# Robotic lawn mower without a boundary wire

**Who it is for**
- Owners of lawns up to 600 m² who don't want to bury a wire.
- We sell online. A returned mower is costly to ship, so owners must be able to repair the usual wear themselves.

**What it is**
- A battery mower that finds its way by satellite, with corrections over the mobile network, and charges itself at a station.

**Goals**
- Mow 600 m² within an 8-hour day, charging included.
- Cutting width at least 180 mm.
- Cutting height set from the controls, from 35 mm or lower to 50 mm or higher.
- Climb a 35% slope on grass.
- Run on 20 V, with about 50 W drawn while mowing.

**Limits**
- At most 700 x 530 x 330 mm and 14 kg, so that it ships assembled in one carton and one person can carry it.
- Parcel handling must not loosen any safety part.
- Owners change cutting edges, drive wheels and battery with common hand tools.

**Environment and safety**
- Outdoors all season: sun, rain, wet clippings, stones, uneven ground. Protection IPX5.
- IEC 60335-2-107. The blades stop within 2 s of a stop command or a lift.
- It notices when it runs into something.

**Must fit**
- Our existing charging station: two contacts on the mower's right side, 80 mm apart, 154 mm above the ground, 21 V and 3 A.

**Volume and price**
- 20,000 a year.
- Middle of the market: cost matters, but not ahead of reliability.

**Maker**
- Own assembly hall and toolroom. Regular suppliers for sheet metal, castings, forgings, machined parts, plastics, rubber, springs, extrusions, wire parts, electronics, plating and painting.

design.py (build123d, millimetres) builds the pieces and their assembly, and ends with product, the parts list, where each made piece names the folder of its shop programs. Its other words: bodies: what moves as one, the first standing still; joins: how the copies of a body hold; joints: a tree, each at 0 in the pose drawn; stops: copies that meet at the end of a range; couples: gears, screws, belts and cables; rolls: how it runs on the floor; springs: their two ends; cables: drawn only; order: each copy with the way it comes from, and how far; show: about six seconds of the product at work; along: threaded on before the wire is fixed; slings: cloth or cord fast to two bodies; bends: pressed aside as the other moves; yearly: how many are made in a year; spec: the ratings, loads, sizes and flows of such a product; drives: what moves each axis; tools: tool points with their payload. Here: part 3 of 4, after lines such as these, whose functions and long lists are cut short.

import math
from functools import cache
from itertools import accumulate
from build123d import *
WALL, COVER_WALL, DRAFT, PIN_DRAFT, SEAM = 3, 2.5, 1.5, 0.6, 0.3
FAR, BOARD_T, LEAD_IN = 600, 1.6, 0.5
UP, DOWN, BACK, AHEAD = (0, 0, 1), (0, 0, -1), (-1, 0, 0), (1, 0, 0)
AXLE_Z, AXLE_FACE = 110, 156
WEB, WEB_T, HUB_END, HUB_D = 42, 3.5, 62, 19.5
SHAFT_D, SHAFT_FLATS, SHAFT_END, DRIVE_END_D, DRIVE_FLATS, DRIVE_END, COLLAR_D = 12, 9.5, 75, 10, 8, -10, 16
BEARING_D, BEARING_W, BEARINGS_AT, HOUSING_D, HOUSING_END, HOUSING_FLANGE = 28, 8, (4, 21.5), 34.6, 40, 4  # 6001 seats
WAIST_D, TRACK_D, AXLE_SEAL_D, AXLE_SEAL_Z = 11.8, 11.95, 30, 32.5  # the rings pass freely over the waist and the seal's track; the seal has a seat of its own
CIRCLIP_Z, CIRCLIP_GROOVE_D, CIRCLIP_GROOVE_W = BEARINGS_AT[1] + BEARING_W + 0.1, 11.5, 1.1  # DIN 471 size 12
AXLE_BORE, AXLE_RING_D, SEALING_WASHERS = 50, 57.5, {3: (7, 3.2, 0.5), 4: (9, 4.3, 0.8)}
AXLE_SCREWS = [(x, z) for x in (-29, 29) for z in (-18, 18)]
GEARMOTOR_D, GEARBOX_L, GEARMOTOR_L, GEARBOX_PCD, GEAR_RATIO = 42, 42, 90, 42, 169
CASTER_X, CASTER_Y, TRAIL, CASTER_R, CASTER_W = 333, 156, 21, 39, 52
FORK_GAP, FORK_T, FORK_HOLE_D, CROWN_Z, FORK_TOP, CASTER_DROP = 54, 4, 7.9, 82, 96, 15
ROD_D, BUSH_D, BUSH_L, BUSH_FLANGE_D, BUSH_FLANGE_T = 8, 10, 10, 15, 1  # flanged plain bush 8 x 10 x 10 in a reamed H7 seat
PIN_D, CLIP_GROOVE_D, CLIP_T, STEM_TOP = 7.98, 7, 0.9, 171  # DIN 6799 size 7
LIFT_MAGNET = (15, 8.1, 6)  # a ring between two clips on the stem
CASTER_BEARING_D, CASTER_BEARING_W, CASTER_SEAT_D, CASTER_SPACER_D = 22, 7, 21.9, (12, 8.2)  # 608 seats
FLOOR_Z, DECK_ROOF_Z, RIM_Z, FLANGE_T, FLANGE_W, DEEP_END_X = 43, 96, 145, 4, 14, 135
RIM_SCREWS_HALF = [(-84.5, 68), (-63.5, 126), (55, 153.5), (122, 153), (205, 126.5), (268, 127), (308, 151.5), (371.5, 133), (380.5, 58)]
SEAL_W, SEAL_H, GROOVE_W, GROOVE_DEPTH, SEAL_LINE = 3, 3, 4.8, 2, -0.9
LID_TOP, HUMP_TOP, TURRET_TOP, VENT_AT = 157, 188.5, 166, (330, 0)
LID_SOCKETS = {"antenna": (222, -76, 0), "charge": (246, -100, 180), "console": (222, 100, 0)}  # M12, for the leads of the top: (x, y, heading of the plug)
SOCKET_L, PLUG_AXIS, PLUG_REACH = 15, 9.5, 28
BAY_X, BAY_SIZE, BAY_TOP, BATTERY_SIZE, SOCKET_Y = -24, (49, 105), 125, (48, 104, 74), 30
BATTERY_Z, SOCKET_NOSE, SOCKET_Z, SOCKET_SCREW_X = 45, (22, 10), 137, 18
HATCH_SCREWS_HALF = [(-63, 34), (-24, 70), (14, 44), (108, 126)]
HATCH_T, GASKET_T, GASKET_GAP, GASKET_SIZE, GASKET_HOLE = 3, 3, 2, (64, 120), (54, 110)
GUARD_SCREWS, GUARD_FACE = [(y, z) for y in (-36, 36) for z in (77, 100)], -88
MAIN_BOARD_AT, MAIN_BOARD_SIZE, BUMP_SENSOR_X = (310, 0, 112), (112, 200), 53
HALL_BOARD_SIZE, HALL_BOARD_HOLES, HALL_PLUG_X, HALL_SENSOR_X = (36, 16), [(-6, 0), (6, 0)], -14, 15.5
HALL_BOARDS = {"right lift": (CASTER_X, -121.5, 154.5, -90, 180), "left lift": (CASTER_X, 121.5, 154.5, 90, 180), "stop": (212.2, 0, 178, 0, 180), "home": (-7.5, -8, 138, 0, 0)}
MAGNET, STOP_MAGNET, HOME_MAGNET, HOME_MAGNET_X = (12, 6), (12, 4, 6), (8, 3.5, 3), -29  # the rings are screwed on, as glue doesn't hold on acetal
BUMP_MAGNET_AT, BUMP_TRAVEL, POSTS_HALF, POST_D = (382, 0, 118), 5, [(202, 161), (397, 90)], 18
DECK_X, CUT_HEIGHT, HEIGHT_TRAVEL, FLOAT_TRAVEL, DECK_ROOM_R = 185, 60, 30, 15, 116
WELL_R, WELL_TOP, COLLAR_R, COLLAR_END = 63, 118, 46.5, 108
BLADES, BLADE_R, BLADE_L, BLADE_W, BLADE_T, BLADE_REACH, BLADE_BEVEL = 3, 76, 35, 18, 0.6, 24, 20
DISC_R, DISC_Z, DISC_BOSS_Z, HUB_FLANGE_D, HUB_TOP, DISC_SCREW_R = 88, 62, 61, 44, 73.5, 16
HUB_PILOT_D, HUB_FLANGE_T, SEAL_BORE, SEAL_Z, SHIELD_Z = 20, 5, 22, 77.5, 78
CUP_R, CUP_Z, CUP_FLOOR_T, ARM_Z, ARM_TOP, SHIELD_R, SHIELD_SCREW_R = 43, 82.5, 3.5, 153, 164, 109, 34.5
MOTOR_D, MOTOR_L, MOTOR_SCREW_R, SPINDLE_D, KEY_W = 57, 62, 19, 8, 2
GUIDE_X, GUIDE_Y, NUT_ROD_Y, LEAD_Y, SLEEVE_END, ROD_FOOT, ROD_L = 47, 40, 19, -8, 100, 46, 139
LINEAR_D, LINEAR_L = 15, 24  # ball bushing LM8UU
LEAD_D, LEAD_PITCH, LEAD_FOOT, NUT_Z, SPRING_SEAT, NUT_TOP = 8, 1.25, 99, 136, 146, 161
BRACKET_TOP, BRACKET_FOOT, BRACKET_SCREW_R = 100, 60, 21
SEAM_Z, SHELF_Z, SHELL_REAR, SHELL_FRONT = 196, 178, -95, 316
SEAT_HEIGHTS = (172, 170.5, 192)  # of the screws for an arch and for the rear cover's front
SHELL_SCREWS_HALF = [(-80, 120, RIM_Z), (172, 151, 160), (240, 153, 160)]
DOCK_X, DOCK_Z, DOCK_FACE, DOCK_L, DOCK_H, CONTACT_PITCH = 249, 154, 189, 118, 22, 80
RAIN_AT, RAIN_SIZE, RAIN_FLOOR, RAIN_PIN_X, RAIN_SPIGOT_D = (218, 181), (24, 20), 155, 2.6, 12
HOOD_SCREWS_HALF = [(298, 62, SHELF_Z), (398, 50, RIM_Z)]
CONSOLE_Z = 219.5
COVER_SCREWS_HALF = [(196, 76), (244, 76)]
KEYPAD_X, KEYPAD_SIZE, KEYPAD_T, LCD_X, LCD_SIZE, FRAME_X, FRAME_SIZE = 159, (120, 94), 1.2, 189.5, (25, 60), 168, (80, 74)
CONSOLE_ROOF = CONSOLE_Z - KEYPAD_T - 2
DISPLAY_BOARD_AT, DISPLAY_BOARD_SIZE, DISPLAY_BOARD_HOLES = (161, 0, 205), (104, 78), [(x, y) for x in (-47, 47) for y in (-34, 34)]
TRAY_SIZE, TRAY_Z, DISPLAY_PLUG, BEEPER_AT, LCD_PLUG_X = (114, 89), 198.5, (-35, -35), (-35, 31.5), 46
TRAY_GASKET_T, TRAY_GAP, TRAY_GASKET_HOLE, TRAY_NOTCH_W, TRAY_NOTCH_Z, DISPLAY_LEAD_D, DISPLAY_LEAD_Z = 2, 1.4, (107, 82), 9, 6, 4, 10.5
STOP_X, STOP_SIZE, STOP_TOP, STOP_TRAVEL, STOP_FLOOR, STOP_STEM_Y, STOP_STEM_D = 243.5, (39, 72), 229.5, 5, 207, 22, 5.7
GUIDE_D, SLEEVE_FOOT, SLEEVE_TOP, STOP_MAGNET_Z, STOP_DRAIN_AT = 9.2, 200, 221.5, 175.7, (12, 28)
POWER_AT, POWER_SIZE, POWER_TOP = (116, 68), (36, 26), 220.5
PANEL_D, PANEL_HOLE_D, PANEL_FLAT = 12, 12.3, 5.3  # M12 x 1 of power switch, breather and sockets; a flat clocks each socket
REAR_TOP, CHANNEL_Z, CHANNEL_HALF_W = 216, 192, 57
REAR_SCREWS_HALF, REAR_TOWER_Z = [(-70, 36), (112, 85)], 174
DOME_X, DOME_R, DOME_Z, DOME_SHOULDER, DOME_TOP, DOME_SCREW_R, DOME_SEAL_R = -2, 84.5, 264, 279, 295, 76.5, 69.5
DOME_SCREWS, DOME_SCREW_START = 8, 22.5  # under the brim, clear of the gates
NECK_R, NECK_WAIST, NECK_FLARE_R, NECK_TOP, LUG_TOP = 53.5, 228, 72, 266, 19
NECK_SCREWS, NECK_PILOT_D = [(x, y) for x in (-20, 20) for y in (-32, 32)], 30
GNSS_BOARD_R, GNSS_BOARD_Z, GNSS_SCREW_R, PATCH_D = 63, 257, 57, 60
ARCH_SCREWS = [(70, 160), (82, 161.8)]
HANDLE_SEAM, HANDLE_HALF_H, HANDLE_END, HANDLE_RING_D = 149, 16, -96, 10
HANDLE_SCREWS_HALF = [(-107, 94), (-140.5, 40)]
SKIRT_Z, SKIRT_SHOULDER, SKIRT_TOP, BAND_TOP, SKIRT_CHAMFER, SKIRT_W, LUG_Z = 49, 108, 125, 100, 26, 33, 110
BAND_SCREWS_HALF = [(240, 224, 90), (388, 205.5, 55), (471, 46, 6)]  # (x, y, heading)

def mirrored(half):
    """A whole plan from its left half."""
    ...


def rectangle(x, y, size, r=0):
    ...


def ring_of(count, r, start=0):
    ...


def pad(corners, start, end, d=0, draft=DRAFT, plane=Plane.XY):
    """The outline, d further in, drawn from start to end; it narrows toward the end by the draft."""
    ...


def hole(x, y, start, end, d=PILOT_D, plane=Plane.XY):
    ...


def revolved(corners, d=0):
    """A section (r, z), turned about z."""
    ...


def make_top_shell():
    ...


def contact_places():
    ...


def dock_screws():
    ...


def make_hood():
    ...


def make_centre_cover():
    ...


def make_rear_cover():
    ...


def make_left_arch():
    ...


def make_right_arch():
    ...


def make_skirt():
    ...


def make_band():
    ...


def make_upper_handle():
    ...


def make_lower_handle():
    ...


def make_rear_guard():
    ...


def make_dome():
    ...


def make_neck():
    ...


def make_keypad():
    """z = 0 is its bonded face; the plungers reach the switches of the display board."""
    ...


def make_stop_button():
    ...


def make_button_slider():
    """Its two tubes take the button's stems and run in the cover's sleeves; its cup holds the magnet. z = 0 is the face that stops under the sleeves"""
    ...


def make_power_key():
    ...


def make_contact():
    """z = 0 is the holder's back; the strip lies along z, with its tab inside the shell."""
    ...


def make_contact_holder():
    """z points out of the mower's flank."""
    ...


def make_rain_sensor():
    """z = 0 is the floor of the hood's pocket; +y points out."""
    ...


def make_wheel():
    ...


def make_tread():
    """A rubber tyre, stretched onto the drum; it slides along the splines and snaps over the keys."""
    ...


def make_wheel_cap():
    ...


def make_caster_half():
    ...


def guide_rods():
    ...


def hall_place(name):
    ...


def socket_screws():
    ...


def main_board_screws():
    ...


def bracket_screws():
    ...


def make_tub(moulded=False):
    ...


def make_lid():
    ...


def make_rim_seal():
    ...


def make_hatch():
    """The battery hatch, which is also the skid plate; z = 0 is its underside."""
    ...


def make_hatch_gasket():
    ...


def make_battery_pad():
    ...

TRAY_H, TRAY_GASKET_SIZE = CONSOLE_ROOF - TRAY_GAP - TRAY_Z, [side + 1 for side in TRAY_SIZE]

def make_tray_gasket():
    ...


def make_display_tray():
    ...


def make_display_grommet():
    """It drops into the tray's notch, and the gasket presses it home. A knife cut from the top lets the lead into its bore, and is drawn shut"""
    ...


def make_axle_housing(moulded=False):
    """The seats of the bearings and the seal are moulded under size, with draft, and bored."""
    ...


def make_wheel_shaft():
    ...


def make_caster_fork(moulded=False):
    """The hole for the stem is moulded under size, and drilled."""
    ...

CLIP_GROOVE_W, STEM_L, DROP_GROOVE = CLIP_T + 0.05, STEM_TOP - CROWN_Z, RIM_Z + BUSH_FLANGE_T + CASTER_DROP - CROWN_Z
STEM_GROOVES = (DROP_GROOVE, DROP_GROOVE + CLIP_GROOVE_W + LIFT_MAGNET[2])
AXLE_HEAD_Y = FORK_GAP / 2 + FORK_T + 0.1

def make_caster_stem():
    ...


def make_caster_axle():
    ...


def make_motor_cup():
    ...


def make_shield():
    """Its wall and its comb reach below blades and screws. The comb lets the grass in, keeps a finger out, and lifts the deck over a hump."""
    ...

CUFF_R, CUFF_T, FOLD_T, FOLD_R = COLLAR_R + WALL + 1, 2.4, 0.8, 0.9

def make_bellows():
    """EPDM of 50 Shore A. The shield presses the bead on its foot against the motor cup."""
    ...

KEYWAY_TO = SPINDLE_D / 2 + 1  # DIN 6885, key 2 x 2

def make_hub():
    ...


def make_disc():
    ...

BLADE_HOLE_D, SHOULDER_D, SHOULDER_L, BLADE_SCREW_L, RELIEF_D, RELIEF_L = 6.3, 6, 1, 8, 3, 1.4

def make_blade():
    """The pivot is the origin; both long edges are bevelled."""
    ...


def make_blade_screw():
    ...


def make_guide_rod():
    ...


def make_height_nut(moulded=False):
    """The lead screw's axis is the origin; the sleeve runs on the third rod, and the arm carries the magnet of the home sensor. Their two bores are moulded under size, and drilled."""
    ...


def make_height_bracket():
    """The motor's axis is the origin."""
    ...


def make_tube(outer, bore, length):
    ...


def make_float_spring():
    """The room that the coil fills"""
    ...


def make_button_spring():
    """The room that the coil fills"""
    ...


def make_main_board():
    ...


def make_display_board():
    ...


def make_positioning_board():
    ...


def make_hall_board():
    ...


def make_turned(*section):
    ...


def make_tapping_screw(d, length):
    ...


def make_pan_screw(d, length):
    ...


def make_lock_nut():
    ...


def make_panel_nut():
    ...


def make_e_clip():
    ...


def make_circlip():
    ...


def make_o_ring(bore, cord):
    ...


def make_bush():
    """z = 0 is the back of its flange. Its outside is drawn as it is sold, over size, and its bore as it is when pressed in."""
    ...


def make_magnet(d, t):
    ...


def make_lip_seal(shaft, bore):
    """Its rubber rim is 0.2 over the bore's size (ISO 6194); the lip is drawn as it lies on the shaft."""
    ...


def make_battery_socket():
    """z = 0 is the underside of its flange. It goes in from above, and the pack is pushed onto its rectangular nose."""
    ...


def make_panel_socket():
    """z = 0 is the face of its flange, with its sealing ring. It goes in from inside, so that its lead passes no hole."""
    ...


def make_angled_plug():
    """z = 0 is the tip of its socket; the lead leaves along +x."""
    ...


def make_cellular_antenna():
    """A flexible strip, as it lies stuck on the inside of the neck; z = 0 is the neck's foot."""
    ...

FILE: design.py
def make_gearmotor_case():
    """Motor and ring gear, from the flange's face at z = 0."""
    r = GEARMOTOR_D / 2
    with BuildPart() as case:
        add(revolved([(8.85, 1), (8.85, -12), (17, -12), (17, 4 - GEARBOX_L), (2.55, 4 - GEARBOX_L), (2.55, -GEARBOX_L - 6), (10.6, -GEARBOX_L - 6), (10.6, 8 - GEARMOTOR_L),
                      (2.55, 8 - GEARMOTOR_L),
                      (2.55, 2 - GEARMOTOR_L), (0, 2 - GEARMOTOR_L), (0, -GEARMOTOR_L), (r - 1, -GEARMOTOR_L), (r - 0.3, 1 - GEARMOTOR_L), (r - 0.3, -GEARBOX_L), (r, -GEARBOX_L), (r, -6),
                      (AXLE_BORE / 2 - 0.25, -6), (AXLE_BORE / 2 - 0.25, 0), (BEARING_D / 2 - 0.05, 0), (BEARING_D / 2 - 0.05, 3), (9.5, 3), (9.5, 1)]))
        add([hole(x, y, 0, -6, 3) for x, y in ring_of(4, GEARBOX_PCD / 2, 45)], mode=Mode.SUBTRACT)
    return case.part


def make_gearmotor_rotor():
    """Shaft, magnets and sun."""
    return make_turned((0, -26), (6, -26), (6, 4.1 - GEARBOX_L), (2.5, 4.1 - GEARBOX_L), (2.5, -GEARBOX_L - 6.1), (10, -GEARBOX_L - 6.1), (10, 8.1 - GEARMOTOR_L), (2.5, 8.1 - GEARMOTOR_L),
                       (2.5, 2.5 - GEARMOTOR_L), (0, 2.5 - GEARMOTOR_L))

def make_gearmotor_output():
    """The planet carrier, with a socket for the shaft's flats."""
    with BuildPart() as output:
        add(revolved([(0, 0.8), (8.8, 0.8), (8.8, -12.1), (16.9, -12.1), (16.9, 4.1 - GEARBOX_L), (6.3, 4.1 - GEARBOX_L), (6.3, -25.5), (0, -25.5)]))
        with BuildSketch(Plane.XY.offset(DRIVE_END)):
            Circle(DRIVE_END_D / 2 + 0.03)
            Rectangle(DRIVE_END_D + 1, DRIVE_FLATS + 0.06, mode=Mode.INTERSECT)
        extrude(amount=-DRIVE_END, mode=Mode.SUBTRACT)
        add(hole(0, 0, 0, 1, DRIVE_END_D + 0.4), mode=Mode.SUBTRACT)
    return output.part


MOTOR_Z = CUP_Z + CUP_FLOOR_T


def make_blade_motor_case():
    top = MOTOR_Z + MOTOR_L
    with BuildPart() as case:
        add(revolved([(5.05, MOTOR_Z - 1.5), (SEAL_BORE / 2 - 0.05, MOTOR_Z - 1.5), (SEAL_BORE / 2 - 0.05, MOTOR_Z), (MOTOR_D / 2, MOTOR_Z), (MOTOR_D / 2, top - 4, 3),
                      (14, top - 4), (13, top), (0, top),
                      (0, top - 2), (5.05, top - 2), (5.05, top - 11), (14.6, top - 11), (14.6, MOTOR_Z + 10), (5.05, MOTOR_Z + 10)]))
        add([hole(x, y, MOTOR_Z, MOTOR_Z + 8, 4) for x, y in ring_of(4, MOTOR_SCREW_R)], mode=Mode.SUBTRACT)
    return case.part


KEY_Z, KEY_L = DISC_Z + 2.5, 8


def make_key():
    with BuildPart() as key:
        with Locations((KEYWAY_TO - 0.2 - KEY_W / 2, 0, KEY_Z + KEY_L / 2)):
            Box(KEY_W, KEY_W, KEY_L)
    return key.part


def make_blade_motor_rotor():
    top = MOTOR_Z + MOTOR_L
    with BuildPart() as rotor:
        add(revolved([(2, DISC_Z + 0.5), (SPINDLE_D / 2 - 0.01, DISC_Z + 0.5), (SPINDLE_D / 2 - 0.01, HUB_TOP), (5, HUB_TOP), (5, MOTOR_Z + 10.1), (14, MOTOR_Z + 10.1),
                      (14, top - 11.1), (5, top - 11.1),
                      (5, top - 2.5), (0, top - 2.5), (0, HUB_TOP + 1), (2, HUB_TOP + 1)]))
        add(make_key(), mode=Mode.SUBTRACT)
    return rotor.part


def make_height_motor_case():
    face = BRACKET_TOP - WALL
    with BuildPart() as case:
        add(revolved([(0, face - 50), (12, face - 50), (12.2, face - 21), (12.5, face - 21), (12.5, face), (3.05, face), (3.05, face - 9), (6, face - 9), (6, face - 13), (0, face - 13)]))
        add([hole(x, 0, face, face - 6, 3) for x in (-8.5, 8.5)], mode=Mode.SUBTRACT)
    return case.part


LEAD_COLLAR, LEAD_END = NUT_Z - HEIGHT_TRAVEL, HUMP_TOP - 4


def make_lead_screw():
    face = BRACKET_TOP - WALL
    return make_turned((0, face - 12.9), (5.9, face - 12.9), (5.9, face - 9.1), (3, face - 9.1), (3, LEAD_FOOT), (5.4, LEAD_FOOT), (5.4, LEAD_COLLAR),
                       (LEAD_D / 2, LEAD_COLLAR), (LEAD_D / 2, LEAD_END - 6),
                       (3, LEAD_END - 6), (3, LEAD_END - 0.5), (2.5, LEAD_END), (0, LEAD_END))


def make_battery():
    with BuildPart() as battery:
        with BuildSketch():
            RectangleRounded(*BATTERY_SIZE[:2], 5)
        extrude(amount=BATTERY_SIZE[2])
        chamfer(battery.edges().filter_by(Plane.XY), 1.5)
        add(pad(rectangle(0, SOCKET_Y, SOCKET_NOSE, 2), BATTERY_SIZE[2], BATTERY_SIZE[2] - 7.5, -0.15, 0), mode=Mode.SUBTRACT)
    return battery.part


def make_lcd():
    """z = 0 is the face that is bonded under the console."""
    with BuildPart() as lcd:
        with BuildSketch():
            RectangleRounded(*LCD_SIZE, 1)
        extrude(amount=KEYPAD_T + 2)
        with BuildSketch():
            Rectangle(LCD_SIZE[0] + 5, LCD_SIZE[1] + 2)
        extrude(amount=-2)
    return lcd.part


POST_H, POST_FOOT = RIM_Z - FLANGE_T - LUG_Z - WALL, [(POST_D / 2, 1.5), (3.5, 1.5), (3.5, 8)]


def make_rubber_post():
    """The buffer without its foot; z = 0 is the foot's face."""
    r, top = POST_D / 2, POST_H
    return make_turned(*POST_FOOT[::-1], (r, 3), (r - 3, top / 2, 20), (r, top - 3), (r, top), (2, top), (2, top - 8), (0, top - 8), (0, 8))


def make_post_foot():
    """The buffer's lower end plate with its nut, onto which the rubber is vulcanised."""
    return make_turned((2, 0), (POST_D / 2, 0), *POST_FOOT, (2, 8))


# Places. Of each pair, the right one comes first.

UNDER = Rot(X=180)  # a screw that goes in from below
AXLES = [Rot(Z=turn) * Pos(0, -AXLE_FACE, AXLE_Z) * Rot(X=90) for turn in (0, 180)]
CASTERS = [Pos(CASTER_X, side * CASTER_Y) for side in (-1, 1)]
CASTER_AXLES = [place * Pos(-TRAIL, 0, CASTER_R) * Rot(X=turn) for place, turn in zip(CASTERS, (-90, 90))]
DECK, LEAD = Pos(DECK_X, 0), Pos(GUIDE_X, LEAD_Y)
PIVOTS = [DECK * Pos(x, y) * Rot(Z=360 * k / BLADES) for k, (x, y) in enumerate(ring_of(BLADES, BLADE_R))]
DOCK = Pos(DOCK_X, -DOCK_FACE, DOCK_Z) * Rot(X=90 - DRAFT)
BUTTON = Pos(STOP_X, 0, STOP_FLOOR + STOP_TRAVEL)
HATCH_Z = FLOOR_Z - GASKET_GAP - HATCH_T
TRAY = Pos(DISPLAY_BOARD_AT[0], 0, TRAY_Z)
CASTER_HALVES = [place * Rot(X=turn) for place in CASTER_AXLES for turn in (0, 180)]
SOCKETS = {name: Pos(x, y, LID_TOP - WALL) for name, (x, y, _) in LID_SOCKETS.items()} | {"neck": Pos(DOME_X, 0, CHANNEL_Z + WALL) * UNDER}
TOP_PLUGS = {name: place * Pos(Z=SOCKET_L) * Rot(Z=LID_SOCKETS[name][2] if name in LID_SOCKETS else 90) for name, place in SOCKETS.items()}


def from_above(spots, z):
    return [Pos(x, y, z) for x, y, *_ in spots]


def from_below(spots, z):
    return [Pos(x, y, z) * UNDER for x, y, *_ in spots]


SCREWS = {  # name: (catalogue name, places); the metric ones, like the blade screws, carry a locking patch
    "Rim screw": ("TAPPING 4.2x16", from_above(mirrored(RIM_SCREWS_HALF), RIM_Z + WALL)),
    "Shell screw": ("TAPPING 4.2x16", [Pos(x, y, z - FLANGE_T) * UNDER for x, y, z in mirrored([*SHELL_SCREWS_HALF, HOOD_SCREWS_HALF[1]])]),
    "Hood screw": ("TAPPING 4.2x16", from_below(mirrored(HOOD_SCREWS_HALF[:1]), SHELF_Z - WALL)),
    "Cover screw": ("TAPPING 4.2x16", from_below(mirrored(COVER_SCREWS_HALF), SEAM_Z - WALL)),
    "Rear cover screw": ("TAPPING 4.2x16", from_below(mirrored(REAR_SCREWS_HALF[:1]), REAR_TOWER_Z - WALL) + from_below(mirrored(REAR_SCREWS_HALF[1:]), SEAT_HEIGHTS[2])),
    "Arch screw": ("TAPPING 4.2x22", [place for spot, z in zip(ARCH_SCREWS, SEAT_HEIGHTS) for place in from_below(mirrored([spot]), z)]),
    "Neck screw": ("TAPPING 4.2x16", from_below([(DOME_X + x, y) for x, y in NECK_SCREWS], CHANNEL_Z - WALL)),
    "Dome screw": ("TAPPING 2.9x13", from_below([(DOME_X + x, y) for x, y in ring_of(DOME_SCREWS, DOME_SCREW_R, DOME_SCREW_START)], NECK_TOP - WALL)),
    "Positioning board screw": ("TAPPING 2.9x9.5", from_above([(DOME_X + x, y) for x, y in ring_of(4, GNSS_SCREW_R, 45)], GNSS_BOARD_Z + BOARD_T)),
    "Display board screw": ("TAPPING 2.9x16", from_below([(DISPLAY_BOARD_AT[0] + x, y) for x, y in DISPLAY_BOARD_HOLES], TRAY_Z)),
    "Main board screw": ("TAPPING 2.9x9.5", from_above(main_board_screws(), MAIN_BOARD_AT[2] + BOARD_T)),
    "Hall board screw": ("TAPPING 2.9x9.5", [hall_place(name) * Pos(x, y, BOARD_T) for name in HALL_BOARDS for x, y in HALL_BOARD_HOLES]),
    "Battery socket screw": ("TAPPING 2.9x9.5", from_above(socket_screws(), SOCKET_Z + 2)),
    "Button screw": ("TAPPING 2.9x13", from_below(mirrored([(STOP_X, STOP_STEM_Y)]), SLEEVE_FOOT - COVER_WALL)),
    "Stop magnet screw": ("TAPPING 2.9x13", from_above([(STOP_X, 0)], STOP_MAGNET_Z + STOP_MAGNET[2])),
    "Home magnet screw": ("TAPPING 2.9x9.5", from_above([(GUIDE_X + HOME_MAGNET_X, LEAD_Y)], SPRING_SEAT)),
    "Holder screw": ("TAPPING 2.9x13", [DOCK * Pos(x, 0, -WALL) * UNDER for x in dock_screws()]),
    "Band screw": ("TAPPING 4.2x13", from_below(mirrored(BAND_SCREWS_HALF), BAND_TOP - 2 - WALL)),
    "Handle screw": ("TAPPING 4.2x22", from_below(mirrored(HANDLE_SCREWS_HALF[:1]), RIM_Z - FLANGE_T - COVER_WALL)),
    "Grip screw": ("TAPPING 4.2x13", from_below(mirrored(HANDLE_SCREWS_HALF[1:]), HANDLE_SEAM - COVER_WALL)),
    "Guard screw": ("TAPPING 4.2x13", [Pos(GUARD_FACE - WALL, y, z) * Rot(Y=-90) for y, z in GUARD_SCREWS]),
    "Axle screw": ("TAPPING 4.2x16", [axle * Pos(x, y, HOUSING_FLANGE) for axle in AXLES for x, y in AXLE_SCREWS]),
    "Gearbox screw": ("ISO7045 M3x8", [axle * Pos(x, y, HOUSING_FLANGE + SEALING_WASHERS[3][2]) for axle in AXLES for x, y in ring_of(4, GEARBOX_PCD / 2, 45)]),
    "Hatch screw": ("TAPPING 4.2x16", from_below(mirrored(HATCH_SCREWS_HALF), HATCH_Z)),
    "Bracket screw": ("TAPPING 4.2x13", from_above(bracket_screws(), BRACKET_FOOT + WALL)),
    "Height motor screw": ("ISO7045 M3x8", from_above([(GUIDE_X + x, LEAD_Y) for x in (-8.5, 8.5)], BRACKET_TOP)),
    "Blade motor screw": ("ISO7045 M4x10", from_below([(DECK_X + x, y) for x, y in ring_of(4, MOTOR_SCREW_R)], CUP_Z - SEALING_WASHERS[4][2])),
    "Shield screw": ("TAPPING 4.2x16", from_below([(DECK_X + x, y) for x, y in ring_of(4, SHIELD_SCREW_R, 45)], SHIELD_Z)),
    "Hub screw": ("ISO7045 M4x10", from_below([(DECK_X, 0)], DISC_Z - 1)),
    "Disc screw": ("ISO7045 M4x8", from_below([(DECK_X + x, y) for x, y in ring_of(BLADES, DISC_SCREW_R, 60)], DISC_Z)),
    "Upper post screw": ("ISO7045 M4x10", from_above(mirrored(POSTS_HALF), RIM_Z)),
    "Lower post screw": ("ISO7045 M4x10", from_below(mirrored(POSTS_HALF), LUG_Z)),
}


@cache
def standard_screw(kind):
    d, length = map(float, kind.split()[1].lstrip("M").split("x"))
    return (make_tapping_screw if kind.startswith("TAPPING") else make_pan_screw)(d, length)


def screws(name):
    kind, places = SCREWS[name]
    return at(places, standard_screw(kind))


def at(places, piece, shift=Pos()):
    return [place * shift * piece for place in places]


if __name__ == "__main__":
    bearing_places = [axle * Pos(Z=z) for axle in AXLES for z in BEARINGS_AT]
    assembly = Compound(children=[
        Pos() * make_tub(),  # Tub-1
        Pos() * make_lid(),  # Lid-1
        Pos(Z=RIM_Z - GROOVE_DEPTH) * make_rim_seal(),  # Rim seal-1
        *at([SOCKETS["antenna"], SOCKETS["neck"]], make_panel_socket()),  # Antenna socket
        SOCKETS["charge"] * make_panel_socket(),  # Charge socket-1
        SOCKETS["console"] * make_panel_socket(),  # Console socket-1
        *at([TOP_PLUGS["antenna"], TOP_PLUGS["neck"]], make_angled_plug()),  # Antenna plug
        TOP_PLUGS["charge"] * make_angled_plug(),  # Charge plug-1
        TOP_PLUGS["console"] * make_angled_plug(),  # Console plug-1
        Pos(*VENT_AT, LID_TOP) * make_turned((0, 5), (8.5, 5, 1.5), (8.5, 0), (PANEL_D / 2, 0), (PANEL_D / 2, -8), (4, -8), (4, 3), (0, 3)),  # Breather-1
        *at([Pos(*VENT_AT, LID_TOP - WALL) * UNDER, Pos(*POWER_AT, REAR_TOP - WALL) * UNDER, *[place * Pos(Z=WALL) for place in SOCKETS.values()]], make_panel_nut()),  # Panel nut
        Pos(BAY_X, SOCKET_Y, SOCKET_Z) * make_battery_socket(),  # Battery socket-1
        Pos(BAY_X, 0, BATTERY_Z) * make_battery(),  # Battery-1
        Pos(Z=HATCH_Z) * make_hatch(),  # Hatch-1
        Pos(BAY_X, 0, HATCH_Z + HATCH_T) * make_hatch_gasket(),  # Hatch gasket-1
        Pos(BAY_X, 0, HATCH_Z + HATCH_T) * make_battery_pad(),  # Battery pad-1
        Pos(*MAIN_BOARD_AT) * make_main_board(),  # Main board-1
        *at(map(hall_place, HALL_BOARDS), make_hall_board()),  # Hall board
        *at(AXLES, make_axle_housing()),  # Axle housing
        *at(AXLES, make_o_ring(51, 2), Pos(Z=0.5)),  # Axle O-ring
        *at(bearing_places, make_tube(BEARING_D, 17.3, BEARING_W)),  # Bearing outer ring
        *at(bearing_places, make_tube(17.1, SHAFT_D, BEARING_W)),  # Bearing inner ring
        *at(AXLES, make_lip_seal(SHAFT_D, AXLE_SEAL_D), Pos(Z=AXLE_SEAL_Z)),  # Axle seal
        *at(AXLES, make_wheel_shaft()),  # Wheel shaft
        *at(AXLES, make_circlip(), Pos(Z=CIRCLIP_Z)),  # Circlip
        *at(SCREWS["Gearbox screw"][1], make_tube(*SEALING_WASHERS[3]), UNDER),  # Gearbox sealing washer
        *at(SCREWS["Blade motor screw"][1], make_tube(*SEALING_WASHERS[4]), UNDER),  # Motor sealing washer
        *at(AXLES, make_gearmotor_case()),  # Gearmotor case
        *at(AXLES, make_gearmotor_rotor()),  # Gearmotor rotor
        *at(AXLES, make_gearmotor_output()),  # Gearmotor output
        *at(AXLES, make_wheel()),  # Wheel
        *at(AXLES, make_tread()),  # Tread
        *at(AXLES, make_wheel_cap()),  # Wheel cap
        *at(AXLES, make_tube(16, 8.4, 1.6), Pos(Z=HUB_END)),  # Wheel washer
        *at(AXLES, make_lock_nut(), Pos(Z=HUB_END + 1.6)),  # Wheel nut
        *at([place * end for place in CASTERS for end in (Pos(Z=RIM_Z), Pos(Z=FORK_TOP + BUSH_FLANGE_T) * UNDER)], make_bush()),  # Caster bush
        *at(CASTERS, make_caster_fork()),  # Caster fork
        *at(CASTERS, make_caster_stem(), Pos(Z=CROWN_Z)),  # Caster stem
        *at([place * Pos(Z=CROWN_Z + z) for place in CASTERS for z in STEM_GROOVES], make_e_clip(), Rot(Z=180)),  # Stem clip
        *at(CASTERS, make_tube(*LIFT_MAGNET), Pos(Z=CROWN_Z + DROP_GROOVE + CLIP_T)),  # Lift magnet
        *at(CASTER_AXLES, make_caster_axle(), Pos(Z=-AXLE_HEAD_Y)),  # Caster axle
        *at(CASTER_AXLES, make_e_clip(), Pos(Z=AXLE_HEAD_Y)),  # Axle clip
        *at(CASTER_HALVES, make_caster_half()),  # Caster half
        *at(CASTER_HALVES, make_tube(CASTER_BEARING_D, 12.7, CASTER_BEARING_W), Pos(Z=CASTER_W / 2 - CASTER_BEARING_W)),  # Caster bearing outer ring
        *at(CASTER_HALVES, make_tube(12.5, ROD_D, CASTER_BEARING_W), Pos(Z=CASTER_W / 2 - CASTER_BEARING_W)),  # Caster bearing inner ring
        *at(CASTER_HALVES, make_tube(*CASTER_SPACER_D, (FORK_GAP - CASTER_W) / 2), Pos(Z=CASTER_W / 2)),  # Caster spacer
        *at(CASTER_AXLES, make_tube(*CASTER_SPACER_D, CASTER_W - 2 * CASTER_BEARING_W), Pos(Z=CASTER_BEARING_W - CASTER_W / 2)),  # Caster sleeve
        *at(from_above(guide_rods(), ROD_FOOT), make_guide_rod()),  # Guide rod
        LEAD * make_height_bracket(),  # Height bracket-1
        LEAD * make_height_motor_case(),  # Height motor-1
        LEAD * make_lead_screw(),  # Lead screw-1
        LEAD * make_height_nut(),  # Height nut-1
        LEAD * Pos(HOME_MAGNET_X, 0, SPRING_SEAT - HOME_MAGNET[2]) * make_tube(*HOME_MAGNET),  # Home magnet-1
        LEAD * Pos(Z=SPRING_SEAT) * make_float_spring(),  # Float spring-1
        DECK * make_motor_cup(),  # Motor cup-1
        *at(from_below(guide_rods()[:2], ARM_TOP) + from_above(guide_rods()[:2], SLEEVE_END), make_tube(LINEAR_D, ROD_D + 0.06, LINEAR_L)),  # Deck bushing
        DECK * make_blade_motor_case(),  # Blade motor-1
        DECK * make_blade_motor_rotor(),  # Blade rotor-1
        DECK * Pos(Z=SEAL_Z) * make_lip_seal(10, SEAL_BORE),  # Spindle seal-1
        DECK * make_bellows(),  # Bellows-1
        DECK * Pos(Z=COLLAR_END + 5) * make_o_ring(2 * CUFF_R + CUFF_T - 0.6, 3),  # Bellows clamp-1
        DECK * make_shield(),  # Shield-1
        DECK * make_key(),  # Key-1
        DECK * make_hub(),  # Hub-1
        DECK * Pos(Z=DISC_Z - 1) * make_tube(12, 4.3, 1),  # Hub washer-1
        DECK * make_disc(),  # Disc-1
        *at(PIVOTS, make_turned((2, 0), (2.5, 0), (2.5, -8), (2, -8)), Pos(Z=DISC_BOSS_Z) * UNDER),  # Disc insert
        *at(PIVOTS, make_blade(), Pos(Z=CUT_HEIGHT)),  # Blade
        *at(PIVOTS, make_blade_screw(), Pos(Z=DISC_BOSS_Z)),  # Blade screw
        Pos() * make_top_shell(),  # Top shell-1
        Pos() * make_hood(),  # Hood-1
        Pos() * make_centre_cover(),  # Centre cover-1
        Pos() * make_rear_cover(),  # Rear cover-1
        Pos() * make_right_arch(),  # Right arch-1
        Pos() * make_left_arch(),  # Left arch-1
        Pos(KEYPAD_X, 0, CONSOLE_Z - KEYPAD_T) * make_keypad(),  # Keypad-1
        Pos(LCD_X, 0, CONSOLE_ROOF) * make_lcd(),  # LCD-1
        Pos(*DISPLAY_BOARD_AT) * make_display_board(),  # Display board-1
        TRAY * make_display_tray(),  # Display tray-1
        TRAY * make_display_grommet(),  # Display grommet-1
        TRAY * Pos(Z=TRAY_H + TRAY_GAP - TRAY_GASKET_T) * make_tray_gasket(),  # Tray gasket-1
        BUTTON * make_stop_button(),  # Stop button-1
        Pos(STOP_X, 0, SLEEVE_FOOT) * make_button_slider(),  # Button slider-1
        Pos(STOP_X, 0, STOP_MAGNET_Z) * make_tube(*STOP_MAGNET),  # Stop magnet-1
        Pos(STOP_X, 0, STOP_FLOOR) * make_button_spring(),  # Button spring-1
        Pos(*POWER_AT, REAR_TOP) * make_power_key(),  # Power key-1
        Pos(*POWER_AT, REAR_TOP) * make_turned((0, 3), (4, 3), (4, 1), (7, 1), (7, 0), (PANEL_D / 2, 0), (PANEL_D / 2, -12), (0, -12)),  # Power switch-1
        DOCK * make_contact_holder(),  # Contact holder-1
        *at([DOCK * Pos(x - DOCK_X, 0) for x in contact_places()], make_contact()),  # Contact
        Pos(*RAIN_AT, RAIN_FLOOR) * make_rain_sensor(),  # Rain sensor-1
        *at([Pos(RAIN_AT[0] + s * RAIN_PIN_X, RAIN_AT[1], RAIN_FLOOR - 4.5) for s in (-1, 1)], make_turned((0, 0), (1.25, 0), (1.25, 10), (0, 10))),  # Rain pin
        Pos(DOME_X, 0, CHANNEL_Z) * make_neck(),  # Neck-1
        Pos(DOME_X, 0, CHANNEL_Z) * make_cellular_antenna(),  # Cellular antenna-1
        Pos(DOME_X, 0, NECK_TOP - 0.5) * make_o_ring(137, 2),  # Dome O-ring-1
        Pos(DOME_X, 0, DOME_Z) * make_dome(),  # Dome-1
        Pos(DOME_X, 0, GNSS_BOARD_Z + BOARD_T) * UNDER * make_positioning_board(),  # Positioning board-1
        Pos(DOME_X, 0, GNSS_BOARD_Z + BOARD_T) * make_turned((0, 0), (PATCH_D / 2, 0), (PATCH_D / 2, 7), (22, 7), (22, 13), (0, 13)),  # Antenna-1
        Pos(Z=HANDLE_SEAM) * make_upper_handle(),  # Upper handle-1
        Pos(Z=HANDLE_SEAM) * make_lower_handle(),  # Lower handle-1
        Pos() * make_rear_guard(),  # Rear guard-1
        Pos() * make_skirt(),  # Skirt-1
        Pos() * make_band(),  # Band-1
        Pos(*BUMP_MAGNET_AT) * Rot(Y=90) * Pos(Z=-MAGNET[1] / 2) * make_magnet(*MAGNET),  # Bump magnet-1
        *at(from_above(mirrored(POSTS_HALF), LUG_Z + WALL), make_rubber_post()),  # Rubber post
        *at(from_above(mirrored(POSTS_HALF), LUG_Z + WALL), make_post_foot()),  # Post foot
        *screws("Rim screw"),  # Rim screw
        *screws("Shell screw"),  # Shell screw
        *screws("Hood screw"),  # Hood screw
        *screws("Cover screw"),  # Cover screw
        *screws("Rear cover screw"),  # Rear cover screw
        *screws("Arch screw"),  # Arch screw
        *screws("Neck screw"),  # Neck screw
        *screws("Dome screw"),  # Dome screw
        *screws("Positioning board screw"),  # Positioning board screw
        *screws("Display board screw"),  # Display board screw
        *screws("Main board screw"),  # Main board screw
        *screws("Hall board screw"),  # Hall board screw
        *screws("Battery socket screw"),  # Battery socket screw
        *screws("Button screw"),  # Button screw
        *screws("Stop magnet screw"),  # Stop magnet screw
        *screws("Home magnet screw"),  # Home magnet screw
        *screws("Holder screw"),  # Holder screw
        *screws("Band screw"),  # Band screw
        *screws("Handle screw"),  # Handle screw
        *screws("Grip screw"),  # Grip screw
        *screws("Guard screw"),  # Guard screw
        *screws("Axle screw"),  # Axle screw
        *screws("Gearbox screw"),  # Gearbox screw
        *screws("Hatch screw"),  # Hatch screw
        *screws("Bracket screw"),  # Bracket screw
        *screws("Height motor screw"),  # Height motor screw
        *screws("Blade motor screw"),  # Blade motor screw
        *screws("Shield screw"),  # Shield screw
        *screws("Hub screw"),  # Hub screw
        *screws("Disc screw"),  # Disc screw
        *screws("Upper post screw"),  # Upper post screw
        *screws("Lower post screw"),  # Lower post screw
    ])


def copies(name, numbers):
    return [f"{name}-{k}" for k in (range(1, numbers + 1) if isinstance(numbers, int) else numbers)]


def made(name, material, finish, **more):
    return {name: {"folder": name.lower().replace(" ", "_"), "material": material, "finish": finish, **more}}


def tapped(d, pitch, spots, start, end, male=False):
    return [{"male": male, "d": d, "pitch": pitch, "from": [x, y, start], "to": [x, y, end]} for x, y in spots]


def put(names, way=None, travel=60, **more):
    names = [names] if isinstance(names, str) else names
    return {"put": names, **({"from": list(way), "travel": travel} if way else {}), **more}


def drive_in(name, way, numbers=None, travel=30):
    return put(copies(name, numbers or len(SCREWS[name][1])), way, travel)


def group(name, steps, way, travel):
    return [{"group": name, "steps": steps}, put("@" + name, way, travel)]


SIDES, DOCK_OUT = [(1, "right", -1), (2, "left", 1)], (0, -1, math.tan(math.radians(DRAFT)))
GREY, BLACK, RED, WHITE = "#3e3e40 plastic", "#232325 plastic", "#d2202e plastic", "#f2f2f2 plastic"
GEARMOTOR = "brushless motor 42 mm, 18 V 25 W, with Hall sensors and 169:1 planetary gearbox"
BLADE_MOTOR = "brushless motor 57 mm, 18 V 60 W, 2800 rpm, with two ball bearings and Hall sensors"
HEIGHT_MOTOR = "geared DC motor 25 mm, 18 V 2 W, 0.19 N m at 100 rpm, with two-channel Hall encoder and M8 lead screw"
BUFFER = "waisted rubber buffer 18 x 28, M4 both ends"
BEARING = {"bought": "sealed ball bearing 6001-2RS, 12 x 28 x 8", "material": "steel", "finish": "steel"}
CASTER_BEARING = BEARING | {"bought": "sealed stainless ball bearing S608-2RS, 8 x 22 x 7", "material": "stainless steel"}
TOP_LEADS = {"Antenna": "8 poles, A-coded, 2 A", "Charge": "4 poles, T-coded, 12 A", "Console": "12 poles, A-coded, 1.5 A"}  # no plug fits another's socket
BUSH = {"bought": "flanged plain bush 8 x 10 x 10", "material": "acetal (POM)", "finish": "#d8d0b0 plastic", "grams": 0.6}

PIECES = {
    **made("Tub", "PP-GF30", BLACK), **made("Lid", "PP-GF30", BLACK), **made("Hatch", "PP-GF30", BLACK),
    **made("Display grommet", "rubber EPDM", "black rubber"), **made("Button slider", "acetal (POM)", WHITE),
    **made("Rim seal", "foam", "black rubber"), **made("Hatch gasket", "foam", "black rubber"),  # EPDM with closed cells
    **made("Battery pad", "foam", "black rubber"), **made("Tray gasket", "foam", "black rubber"),  # the same
    **made("Axle housing", "PA6-GF30", BLACK),
    **made("Wheel shaft", "stainless steel 303", "stainless steel", threads=tapped(8, 1.25, [(0, 0)], HUB_END + 1.5, SHAFT_END, True)),
    **made("Wheel", "PP-GF30", GREY), **made("Tread", "rubber EPDM", "#d2202e rubber"), **made("Wheel cap", "PP", "#333335 plastic"),
    **made("Caster fork", "PA6-GF30", BLACK), **made("Caster stem", "stainless steel 304", "stainless steel"), **made("Caster axle", "stainless steel 304", "stainless steel"),
    **made("Caster half", "PP", BLACK), **made("Height bracket", "PA6-GF30", BLACK),
    **made("Height nut", "acetal (POM)", WHITE, threads=tapped(LEAD_D, LEAD_PITCH, [(0, 0)], NUT_Z, NUT_TOP)), **made("Float spring", "stainless steel 304", "stainless steel"),
    **made("Motor cup", "PA6-GF30", BLACK), **made("Bellows", "rubber EPDM", "black rubber"), **made("Shield", "PP-GF30", BLACK),
    **made("Hub", "aluminium 6061-T6", "aluminium", threads=tapped(4, 0.7, ring_of(BLADES, DISC_SCREW_R, 60), DISC_Z + WALL, DISC_Z + WALL + HUB_FLANGE_T)),
    **made("Disc", "PA6-GF30", GREY), **made("Blade", "stainless steel 420", "stainless steel"),
    **made("Blade screw", "stainless steel 304", "stainless steel", threads=tapped(4, 0.7, [(0, 0)], RELIEF_L, BLADE_SCREW_L, True)),
    **made("Top shell", "ASA", GREY), **made("Hood", "ASA", WHITE), **made("Centre cover", "ASA", "#48484a plastic"), **made("Rear cover", "ASA", RED),
    **made("Right arch", "ASA", GREY), **made("Left arch", "ASA", GREY), **made("Keypad", "rubber EPDM", "#333335 rubber"), **made("Display tray", "ASA", BLACK),
    **made("Stop button", "ASA", RED), **made("Button spring", "stainless steel 304", "stainless steel"), **made("Power key", "rubber EPDM", "#48484a rubber"),
    **made("Contact holder", "ASA", RED), **made("Contact", "brass C260", "nickel"), **made("Rain sensor", "ASA", BLACK), **made("Neck", "ASA", "#2e2e30 plastic"),

    **made("Dome", "ASA", WHITE), **made("Upper handle", "PP-GF30", GREY), **made("Lower handle", "PP-GF30", GREY), **made("Rear guard", "PP-GF30", GREY),
    **made("Skirt", "ASA", GREY), **made("Band", "ASA", RED),
    **made("Main board", "FR4", "green"), **made("Display board", "FR4", "green"), **made("Positioning board", "FR4", "green"), **made("Hall board", "FR4", "green"),
    **{name: {"bought": kind} for name, (kind, _) in SCREWS.items()},
    "Gearmotor case": {"bought": GEARMOTOR, "material": "steel", "finish": "zinc steel", "grams": 430, "threads": tapped(3, 0.5, ring_of(4, GEARBOX_PCD / 2, 45), 0, -6)},
    "Gearmotor rotor": {"bought": GEARMOTOR, "material": "steel", "finish": "blackened steel", "grams": 85},
    "Gearmotor output": {"bought": GEARMOTOR, "material": "steel", "finish": "steel", "grams": 125},
    "Blade motor": {"bought": BLADE_MOTOR, "material": "steel", "finish": "zinc steel", "grams": 480, "threads": tapped(4, 0.7, ring_of(4, MOTOR_SCREW_R), MOTOR_Z, MOTOR_Z + 8)},
    "Blade rotor": {"bought": BLADE_MOTOR, "material": "steel", "finish": "steel", "grams": 190, "threads": tapped(4, 0.7, [(0, 0)], DISC_Z + 0.5, HUB_TOP + 1)},
    "Height motor": {"bought": HEIGHT_MOTOR, "material": "steel", "finish": "zinc steel", "grams": 95,
                     "threads": tapped(3, 0.5, [(-8.5, 0), (8.5, 0)], BRACKET_TOP - WALL, BRACKET_TOP - WALL - 6)},
    "Lead screw": {"bought": HEIGHT_MOTOR, "material": "stainless steel", "finish": "stainless steel", "grams": 38,
                   "threads": tapped(LEAD_D, LEAD_PITCH, [(0, 0)], LEAD_COLLAR, LEAD_END - 6, True)},
    "Battery": {"bought": "lithium-ion battery pack 20 V 4 Ah (5S2P 18650) with protection board and thermistor", "material": "plastic", "finish": BLACK, "grams": 660},
    "Antenna": {"bought": "active GNSS L1/L2 stacked patch antenna 60 mm, filters and 28 dB amplifier, 3.3 V 15 mA, U.FL lead, taped base", "material": "ceramic",
                "finish": "#e8e4d8 plastic", "grams": 110},
    "Cellular antenna": {"bought": "self-adhesive flexible LTE antenna 96 x 21, 698 to 960 and 1710 to 2690 MHz, U.FL lead", "material": "plastic", "finish": BLACK, "grams": 2},
    **{f"{name} socket": {"bought": f"sealed M12 panel socket, {poles}, with sealing ring and lead", "material": "brass", "finish": "nickel", "grams": 14,
                          "threads": tapped(PANEL_D, 1, [(0, 0)], WALL, SOCKET_L, True)} for name, poles in TOP_LEADS.items()},
    **{f"{name} plug": {"bought": f"sealed angled M12 plug, {poles}, moulded onto its lead", "material": "plastic", "finish": BLACK, "grams": 16,
                        "threads": tapped(PANEL_D, 1, [(0, 0)], -8, 0)} for name, poles in TOP_LEADS.items()},
    "LCD": {"bought": "LCD module 64 x 128, 3.3 V, 25 x 60", "material": "glass", "finish": "#e4e8ea plastic", "grams": 16},
    "Power switch": {"bought": "sealed push-button switch 12 mm, 24 V 0.1 A", "material": "plastic", "finish": BLACK, "grams": 4, "threads": tapped(PANEL_D, 1, [(0, 0)], 0, -12, True)},
    "Panel nut": {"bought": "panel nut M12 x 1", "material": "brass", "finish": "nickel", "grams": 2, "threads": tapped(PANEL_D, 1, [(0, 0)], 0, 3)},
    "Bearing outer ring": BEARING | {"grams": 15}, "Bearing inner ring": BEARING | {"grams": 6},
    "Caster bearing outer ring": CASTER_BEARING | {"grams": 8}, "Caster bearing inner ring": CASTER_BEARING | {"grams": 4},
    "Caster spacer": {"bought": "shim ring DIN 988 8 x 12 x 1", "material": "stainless steel", "finish": "stainless steel", "grams": 0.5},
    "Caster sleeve": {"bought": "spacer sleeve 8.2 x 12 x 38", "material": "aluminium", "finish": "aluminium", "grams": 6},
    "Axle seal": {"bought": "double-lip shaft seal 12 x 30 x 7", "material": "rubber NBR", "finish": "black rubber", "grams": 6},
    "Spindle seal": {"bought": "double-lip shaft seal 10 x 22 x 7", "material": "rubber NBR", "finish": "black rubber", "grams": 4},
    "Circlip": {"bought": "circlip DIN 471 12 x 1", "material": "spring steel", "finish": "blackened steel", "grams": 0.5, "flexible": True},
    "Gearbox sealing washer": {"bought": "NYLON M3"}, "Motor sealing washer": {"bought": "NYLON M4"},
    "Axle O-ring": {"bought": "ORING 51x2"}, "Dome O-ring": {"bought": "ORING 137x2"}, "Wheel washer": {"bought": "ISO7089 M8"}, "Wheel nut": {"bought": "ISO7040 M8"},
    "Deck bushing": {"bought": "linear ball bushing LM8UU, 8 x 15 x 24", "material": "steel", "finish": "steel", "grams": 13},
    "Guide rod": {"bought": "hardened and ground linear shaft 8 h6 x 139", "material": "stainless steel", "finish": "stainless steel", "grams": 54},
    "Caster bush": BUSH, "Stem clip": {"bought": "DIN6799 7"}, "Axle clip": {"bought": "DIN6799 7"},
    **{f"{name} magnet": {"bought": f"ring magnet {size}, NdFeB, epoxy coated", "material": "steel", "finish": "blackened steel", "grams": grams}
       for name, size, grams in (("Lift", "15 x 8 x 6", 5.6), ("Stop", "12 x 4 x 6", 4.5), ("Home", "8 x 3.5 x 3", 0.9))},
    "Bump magnet": {"bought": "MAGNET 12x6"},
    "Disc insert": {"bought": "INSERT M4x8"}, "Rain pin": {"bought": "ISO2338 2.5x10", "finish": "stainless steel"},
    "Key": {"bought": "parallel key DIN 6885 2 x 2 x 8", "material": "steel", "finish": "steel", "grams": 0.25},
    "Hub washer": {"bought": "wide washer DIN 9021 4.3 x 12 x 1", "material": "stainless steel", "finish": "stainless steel", "grams": 0.8},
    "Bellows clamp": {"bought": "garter spring 3 x 95, stretched to 103", "material": "stainless steel", "finish": "stainless steel", "grams": 6},
    "Battery socket": {"bought": "blind-mate battery socket, 6 poles, 15 A, with keyed rectangular nose and lead", "material": "plastic", "finish": BLACK, "grams": 8},
    "Breather": {"bought": "membrane vent M12 x 1 with sealing ring", "material": "plastic", "finish": WHITE, "grams": 1.5, "threads": tapped(PANEL_D, 1, [(0, 0)], 0, -8, True)},
    "Rubber post": {"bought": BUFFER, "material": "rubber NR", "finish": "#b01c26 rubber", "grams": 8, "threads": tapped(4, 0.7, [(0, 0)], POST_H, POST_H - 8)},
    "Post foot": {"bought": BUFFER, "material": "steel", "finish": "zinc steel", "grams": 4, "threads": tapped(4, 0.7, [(0, 0)], 0, 8)},
}

BODIES = {
    "chassis": ["Tub-1"],
    "bumper": ["Skirt-1", "Band-1", "Bump magnet-1", *copies("Band screw", 6), *copies("Post foot", 4), *copies("Lower post screw", 4)],
    "lead screw": ["Lead screw-1"],
    "height nut": ["Height nut-1", "Home magnet-1", "Home magnet screw-1", "Float spring-1"],
    "deck": ["Motor cup-1", *copies("Deck bushing", 4), "Blade motor-1", *copies("Blade motor screw", 4), *copies("Motor sealing washer", 4),
             "Spindle seal-1", "Shield-1", *copies("Shield screw", 4)],
    "spindle": ["Blade rotor-1", "Key-1", "Hub-1", "Hub washer-1", "Hub screw-1", "Disc-1", *copies("Disc screw", BLADES), *copies("Disc insert", BLADES), *copies("Blade screw", BLADES)],
    **{f"blade {k}": [f"Blade-{k}"] for k in range(1, BLADES + 1)},
    "stop button": ["Stop button-1", "Button slider-1", "Stop magnet-1", "Stop magnet screw-1", *copies("Button screw", 2)],
}
JOINTS = [
    {"name": "height", "type": "slide", "on": "chassis", "moves": "height nut", "at": [GUIDE_X, NUT_ROD_Y, NUT_Z], "axis": UP, "range": [-HEIGHT_TRAVEL, 0]},
    {"name": "lead screw", "type": "hinge", "on": "chassis", "moves": "lead screw", "at": [GUIDE_X, LEAD_Y, LEAD_FOOT], "axis": UP},
    {"name": "float", "type": "slide", "on": "height nut", "moves": "deck", "at": [GUIDE_X, GUIDE_Y, ARM_Z], "axis": UP, "range": [0, FLOAT_TRAVEL]},
    {"name": "spindle", "type": "hinge", "on": "deck", "moves": "spindle", "at": [DECK_X, 0, MOTOR_Z], "axis": UP},
    *[{"name": f"blade {k + 1}", "type": "hinge", "on": "spindle", "moves": f"blade {k + 1}", "at": [DECK_X + x, y, CUT_HEIGHT], "axis": UP}
      for k, (x, y) in enumerate(ring_of(BLADES, BLADE_R))],
    {"name": "stop", "type": "slide", "on": "chassis", "moves": "stop button", "at": [STOP_X, 0, STOP_FLOOR], "axis": UP, "range": [-STOP_TRAVEL, 0]},
    {"name": "bump", "type": "slide", "on": "chassis", "moves": "bumper", "at": [*POSTS_HALF[1], LUG_Z + WALL], "axis": AHEAD,
     "range": [-BUMP_TRAVEL, BUMP_TRAVEL]},  # on its four buffers it gives sideways too
]
COUPLES = [{"follows": "lead screw", "drive": "height", "ratio": -360 / LEAD_PITCH, "between": ["Lead screw-1", "Height nut-1"]}]
STOPS = [{"joint": "height", "at": -HEIGHT_TRAVEL, "between": ["Height nut-1", "Lead screw-1"]}, {"joint": "height", "at": 0, "between": ["Height nut-1", "Lid-1"]},
         {"joint": "float", "at": 0, "between": ["Motor cup-1", "Height nut-1"]}, {"joint": "float", "at": FLOAT_TRAVEL, "between": ["Deck bushing-2", "Lid-1"]},
         {"joint": "stop", "at": -STOP_TRAVEL, "between": ["Stop button-1", "Centre cover-1"]}, {"joint": "stop", "at": 0, "between": ["Button slider-1", "Centre cover-1"]},
         *[{"joint": "bump", "at": way * BUMP_TRAVEL, "between": ["Skirt-1", "Tub-1"]} for way in (-1, 1)]]
DRIVES = [{"joint": "height", "by": ["Height motor-1", "Lead screw-1"], "rated": 150, "peak": 300, "speed": 2},
          {"joint": "spindle", "by": ["Blade motor-1", "Blade rotor-1"], "rated": 0.2, "peak": 0.45, "speed": 2800 * 6}]
JOINS = [
    *[[name, "Tub-1", "press"] for name in copies("Caster bush", 4)], *[[name, "Motor cup-1", "glue"] for name in copies("Deck bushing", 4)], ["Spindle seal-1", "Motor cup-1", "press"],
    *[[name, "Disc-1", "press"] for name in copies("Disc insert", BLADES)],  # pressed in hot, so that the nylon flows into their knurls
    *[[name, "Tub-1", "press"] for name in copies("Guide rod", 3)],
    ["Bellows clamp-1", "Bellows-1", "clamp"], ["Keypad-1", "Centre cover-1", "glue"], ["LCD-1", "Centre cover-1", "glue"],
    ["Power key-1", "Rear cover-1", "glue"], ["Tray gasket-1", "Centre cover-1", "glue"],
    *[[name, "Contact holder-1", "overmould"] for name in copies("Contact", 2)], ["Rain sensor-1", "Hood-1", "glue"], *[[name, "Rain sensor-1", "glue"] for name in copies("Rain pin", 2)],
    ["Bump magnet-1", "Skirt-1", "glue"], ["Antenna-1", "Positioning board-1", "glue"], ["Cellular antenna-1", "Neck-1", "glue"],
]
AXLE_STEPS, CASTER_STEPS, WHEEL_STEPS = [], [], []
for k, side, s in SIDES:
    out, inward, pair, four = (0, s, 0), (0, -s, 0), (2 * k - 1, 2 * k), range(4 * k - 3, 4 * k + 1)
    BODIES |= {f"{side} wheel": [f"{name}-{k}" for name in ("Wheel", "Tread", "Wheel cap", "Wheel shaft", "Circlip", "Wheel washer", "Wheel nut", "Gearmotor output")]
               + copies("Bearing inner ring", pair),
               f"{side} rotor": [f"Gearmotor rotor-{k}"], f"{side} caster wheel": copies("Caster half", pair) + copies("Caster bearing outer ring", pair),
               f"{side} caster": [f"{name}-{k}" for name in ("Caster fork", "Caster stem", "Lift magnet", "Caster axle", "Caster sleeve", "Axle clip")]
               + [copy for name in ("Stem clip", "Caster bearing inner ring", "Caster spacer") for copy in copies(name, pair)]}
    JOINTS += [{"name": f"{side} wheel", "type": "hinge", "on": "chassis", "moves": f"{side} wheel", "at": [0, s * (AXLE_FACE + BEARINGS_AT[1]), AXLE_Z], "axis": [0, 1, 0]},
               {"name": f"{side} rotor", "type": "hinge", "on": "chassis", "moves": f"{side} rotor", "at": [0, s * (AXLE_FACE - GEARBOX_L), AXLE_Z], "axis": [0, 1, 0]},
               {"name": f"{side} caster", "type": "turn-slide", "on": "chassis", "moves": f"{side} caster", "at": [CASTER_X, s * CASTER_Y, RIM_Z], "axis": UP,
                "range": {"slide": [-CASTER_DROP, 0], "turn": [-180, 180]}, "lifted": True},  # it swivels without end
               {"name": f"{side} caster wheel", "type": "hinge", "on": f"{side} caster", "moves": f"{side} caster wheel", "at": [CASTER_X - TRAIL, s * CASTER_Y, CASTER_R], "axis": [0, 1, 0]}]
    COUPLES.append({"follows": f"{side} rotor", "drive": f"{side} wheel", "ratio": GEAR_RATIO, "between": [f"Gearmotor rotor-{k}", f"Gearmotor output-{k}"], "unit": True})
    DRIVES.append({"joint": f"{side} wheel", "by": [f"Gearmotor case-{k}", f"Gearmotor rotor-{k}"], "rated": 4.5, "peak": 7, "speed": 32 * 6})
    JOINS += [[f"Circlip-{k}", f"Wheel shaft-{k}", "snap"], [f"Tread-{k}", f"Wheel-{k}", "snap"], [f"Wheel cap-{k}", f"Wheel-{k}", "snap"], [f"Axle seal-{k}", f"Axle housing-{k}", "press"],
              *[[f"Caster {pin}-{k}", f"Caster fork-{k}", "press"] for pin in ("stem", "axle")],
              *[[name, f"Caster stem-{k}", "snap"] for name in copies("Stem clip", pair)], [f"Axle clip-{k}", f"Caster axle-{k}", "snap"],
              *[[f"Caster bearing outer ring-{n}", f"Caster half-{n}", "press"] for n in pair],
              [*copies("Caster half", pair), "weld"],  # by ultrasound; the ridge that melts away isn't drawn
              *[[name, f"Axle housing-{k}", "press"] for name in copies("Bearing outer ring", pair)], *[[name, f"Wheel shaft-{k}", "press"] for name in copies("Bearing inner ring", pair)]]
    first, second = ([f"Bearing outer ring-{n}", f"Bearing inner ring-{n}"] for n in pair)
    AXLE_STEPS += [*group(f"{side} axle", [  # the first bearing is pressed by its inner ring, then by its outer one; the second by both at once
        put(f"Axle housing-{k}"), *group(f"{side} shaft", [put(f"Wheel shaft-{k}"), put(first, out, 80)], inward, 90), put(second, out, 60),
        put(f"Circlip-{k}", out, 50), put(f"Axle seal-{k}", out, 50), put([f"Gearmotor {part}-{k}" for part in ("case", "rotor", "output")], inward, 30),
        put(copies("Gearbox sealing washer", four), out, 50), drive_in("Gearbox screw", out, four, 50), put(f"Axle O-ring-{k}", inward, 100)], out, 110), drive_in("Axle screw", out, four, 50)]
    bearings = [step for n, way in zip(pair, (inward, out))
                for step in (put([f"Caster bearing outer ring-{n}", f"Caster bearing inner ring-{n}"], way, 20), put(f"Caster spacer-{n}", way, 20))]
    CASTER_STEPS += [*group(f"{side} caster", [
        put(f"Caster fork-{k}"), put(f"Caster stem-{k}", DOWN, 160),
        *group(f"{side} caster wheel", [put(f"Caster half-{pair[0]}"), put(f"Caster half-{pair[1]}", out, 20), put(f"Caster sleeve-{k}", out, 60), *bearings], DOWN, 80),
        put(f"Caster axle-{k}", out, 80), put(f"Axle clip-{k}", BACK, 25)], DOWN, 100),
        put(f"Stem clip-{pair[0]}", AHEAD, 20), put(f"Lift magnet-{k}", UP, 20), put(f"Stem clip-{pair[1]}", AHEAD, 20)]
    WHEEL_STEPS += [*group(f"{side} wheel", [put(f"Wheel-{k}"), put(f"Tread-{k}", out, 60)], out, 70), put(f"Wheel washer-{k}", out, 30), put(f"Wheel nut-{k}", out, 30),
                    put(f"Wheel cap-{k}", out, 50)]

ORDER = [
    put("Tub-1"), put("Battery socket-1", UP, 40), drive_in("Battery socket screw", UP),
    put(copies("Caster bush", (1, 3)), UP, 30), put(copies("Caster bush", (2, 4)), DOWN, 30), put(copies("Guide rod", 3), UP, 110),
    *group("height drive", [put("Height bracket-1"), put(["Height motor-1", "Lead screw-1"], DOWN, 130), drive_in("Height motor screw", UP, travel=90)], UP, 140),
    drive_in("Bracket screw", UP, travel=100), *group("nut", [put("Height nut-1"), put("Home magnet-1", UP, 20), drive_in("Home magnet screw", UP)], UP, 70),
    put("Float spring-1", UP, 50), *group("boot", [put("Bellows-1"), put("Bellows clamp-1", UP, 20)], DOWN, 90),  # its cuff is seated through the open collar
    *group("cutter", [put("Motor cup-1"), put(copies("Deck bushing", (1, 2)), UP, 40), put(copies("Deck bushing", (3, 4)), DOWN, 40), put(["Blade motor-1", "Blade rotor-1"], UP, 110),
                      put(copies("Motor sealing washer", 4), DOWN, 30), drive_in("Blade motor screw", DOWN), put("Spindle seal-1", DOWN, 30)], UP, 130),
    put("Shield-1", DOWN), drive_in("Shield screw", DOWN, travel=50), put("Key-1", AHEAD, 8),
    put("Hub-1", DOWN, 40),
    put("Hub washer-1", DOWN, 30), drive_in("Hub screw", DOWN), *group("disc", [put("Disc-1"), put(copies("Disc insert", BLADES), DOWN, 20)], DOWN, 40), drive_in("Disc screw", DOWN),
    put(copies("Blade", BLADES), DOWN, 30), put(copies("Blade screw", BLADES), DOWN, 30),
    *AXLE_STEPS, *CASTER_STEPS, put("Hall board-4", UP, 30), drive_in("Hall board screw", UP, (7, 8)), put("Main board-1", UP), drive_in("Main board screw", UP, travel=50),
    put("Rim seal-1", UP, 50),  # the lid's leads are plugged into the main board while it is held over the tub
    *group("lid", [put("Lid-1"), put("Breather-1", UP, 50), put(["Antenna socket-1", "Charge socket-1", "Console socket-1", *copies("Hall board", 3), "Panel nut-1"], DOWN, 50),
                   put(copies("Panel nut", (3, 4, 5)), UP, 40), drive_in("Hall board screw", DOWN, 6, 50)], UP, 60), drive_in("Rim screw", UP),
    put(["Antenna plug-1", "Charge plug-1", "Console plug-1"], UP, 30),  # they hang on the leads of the top, which stands beside the mower
    put(copies("Rubber post", 4) + copies("Post foot", 4), DOWN, 60), drive_in("Upper post screw", UP),
    *group("top", [
        put("Top shell-1"), *group("contacts", [put(copies("Contact", 2)), put("Contact holder-1", DOCK_OUT, 50)], DOCK_OUT, 30),
        drive_in("Holder screw", [-v for v in DOCK_OUT]), put(["Right arch-1", "Left arch-1"], UP), drive_in("Arch screw", DOWN),
        *group("rear cover", [
            put("Rear cover-1"), put("Power switch-1", UP, 20), put("Panel nut-2", DOWN, 30), put("Power key-1", UP, 20),
            *group("antenna", [put("Neck-1"), put("Antenna socket-2", UP, 90), put("Panel nut-6", DOWN, 20), put("Cellular antenna-1", UP, 80),
                               *group("receiver", [put("Positioning board-1"), put("Antenna-1", UP, 20)], UP, 30), drive_in("Positioning board screw", UP),
                               put("Dome O-ring-1", UP, 20), put("Dome-1", UP, 30), drive_in("Dome screw", DOWN)], UP, 40), drive_in("Neck screw", DOWN), put("Antenna plug-2", DOWN, 40)], UP, 70),
        drive_in("Rear cover screw", DOWN),
        *group("console", [put("Centre cover-1"), put("Keypad-1", UP, 20), put(["LCD-1", "Tray gasket-1"], DOWN, 30), put("Display board-1", DOWN, 30),
                           *group("tray", [put("Display tray-1"), put("Display grommet-1", UP, 20)], DOWN, 30), drive_in("Display board screw", DOWN),
                           put("Button spring-1", UP, 30), put("Stop button-1", UP, 40),
                           *group("slider", [put("Button slider-1"), put("Stop magnet-1", UP, 60), drive_in("Stop magnet screw", UP, travel=60)], DOWN, 40),
                           drive_in("Button screw", DOWN)], UP, 50), drive_in("Cover screw", DOWN),
        *group("hood", [put("Hood-1"), *group("rain sensor", [put("Rain sensor-1"), put(copies("Rain pin", 2), UP, 20)], UP, 50)], UP, 90), drive_in("Hood screw", DOWN)], UP, 130),
    drive_in("Shell screw", DOWN, travel=120), put("Battery-1", DOWN, 90),
    *group("hatch", [put("Hatch-1"), put(["Hatch gasket-1", "Battery pad-1"], UP, 20)], DOWN, 30), drive_in("Hatch screw", DOWN),
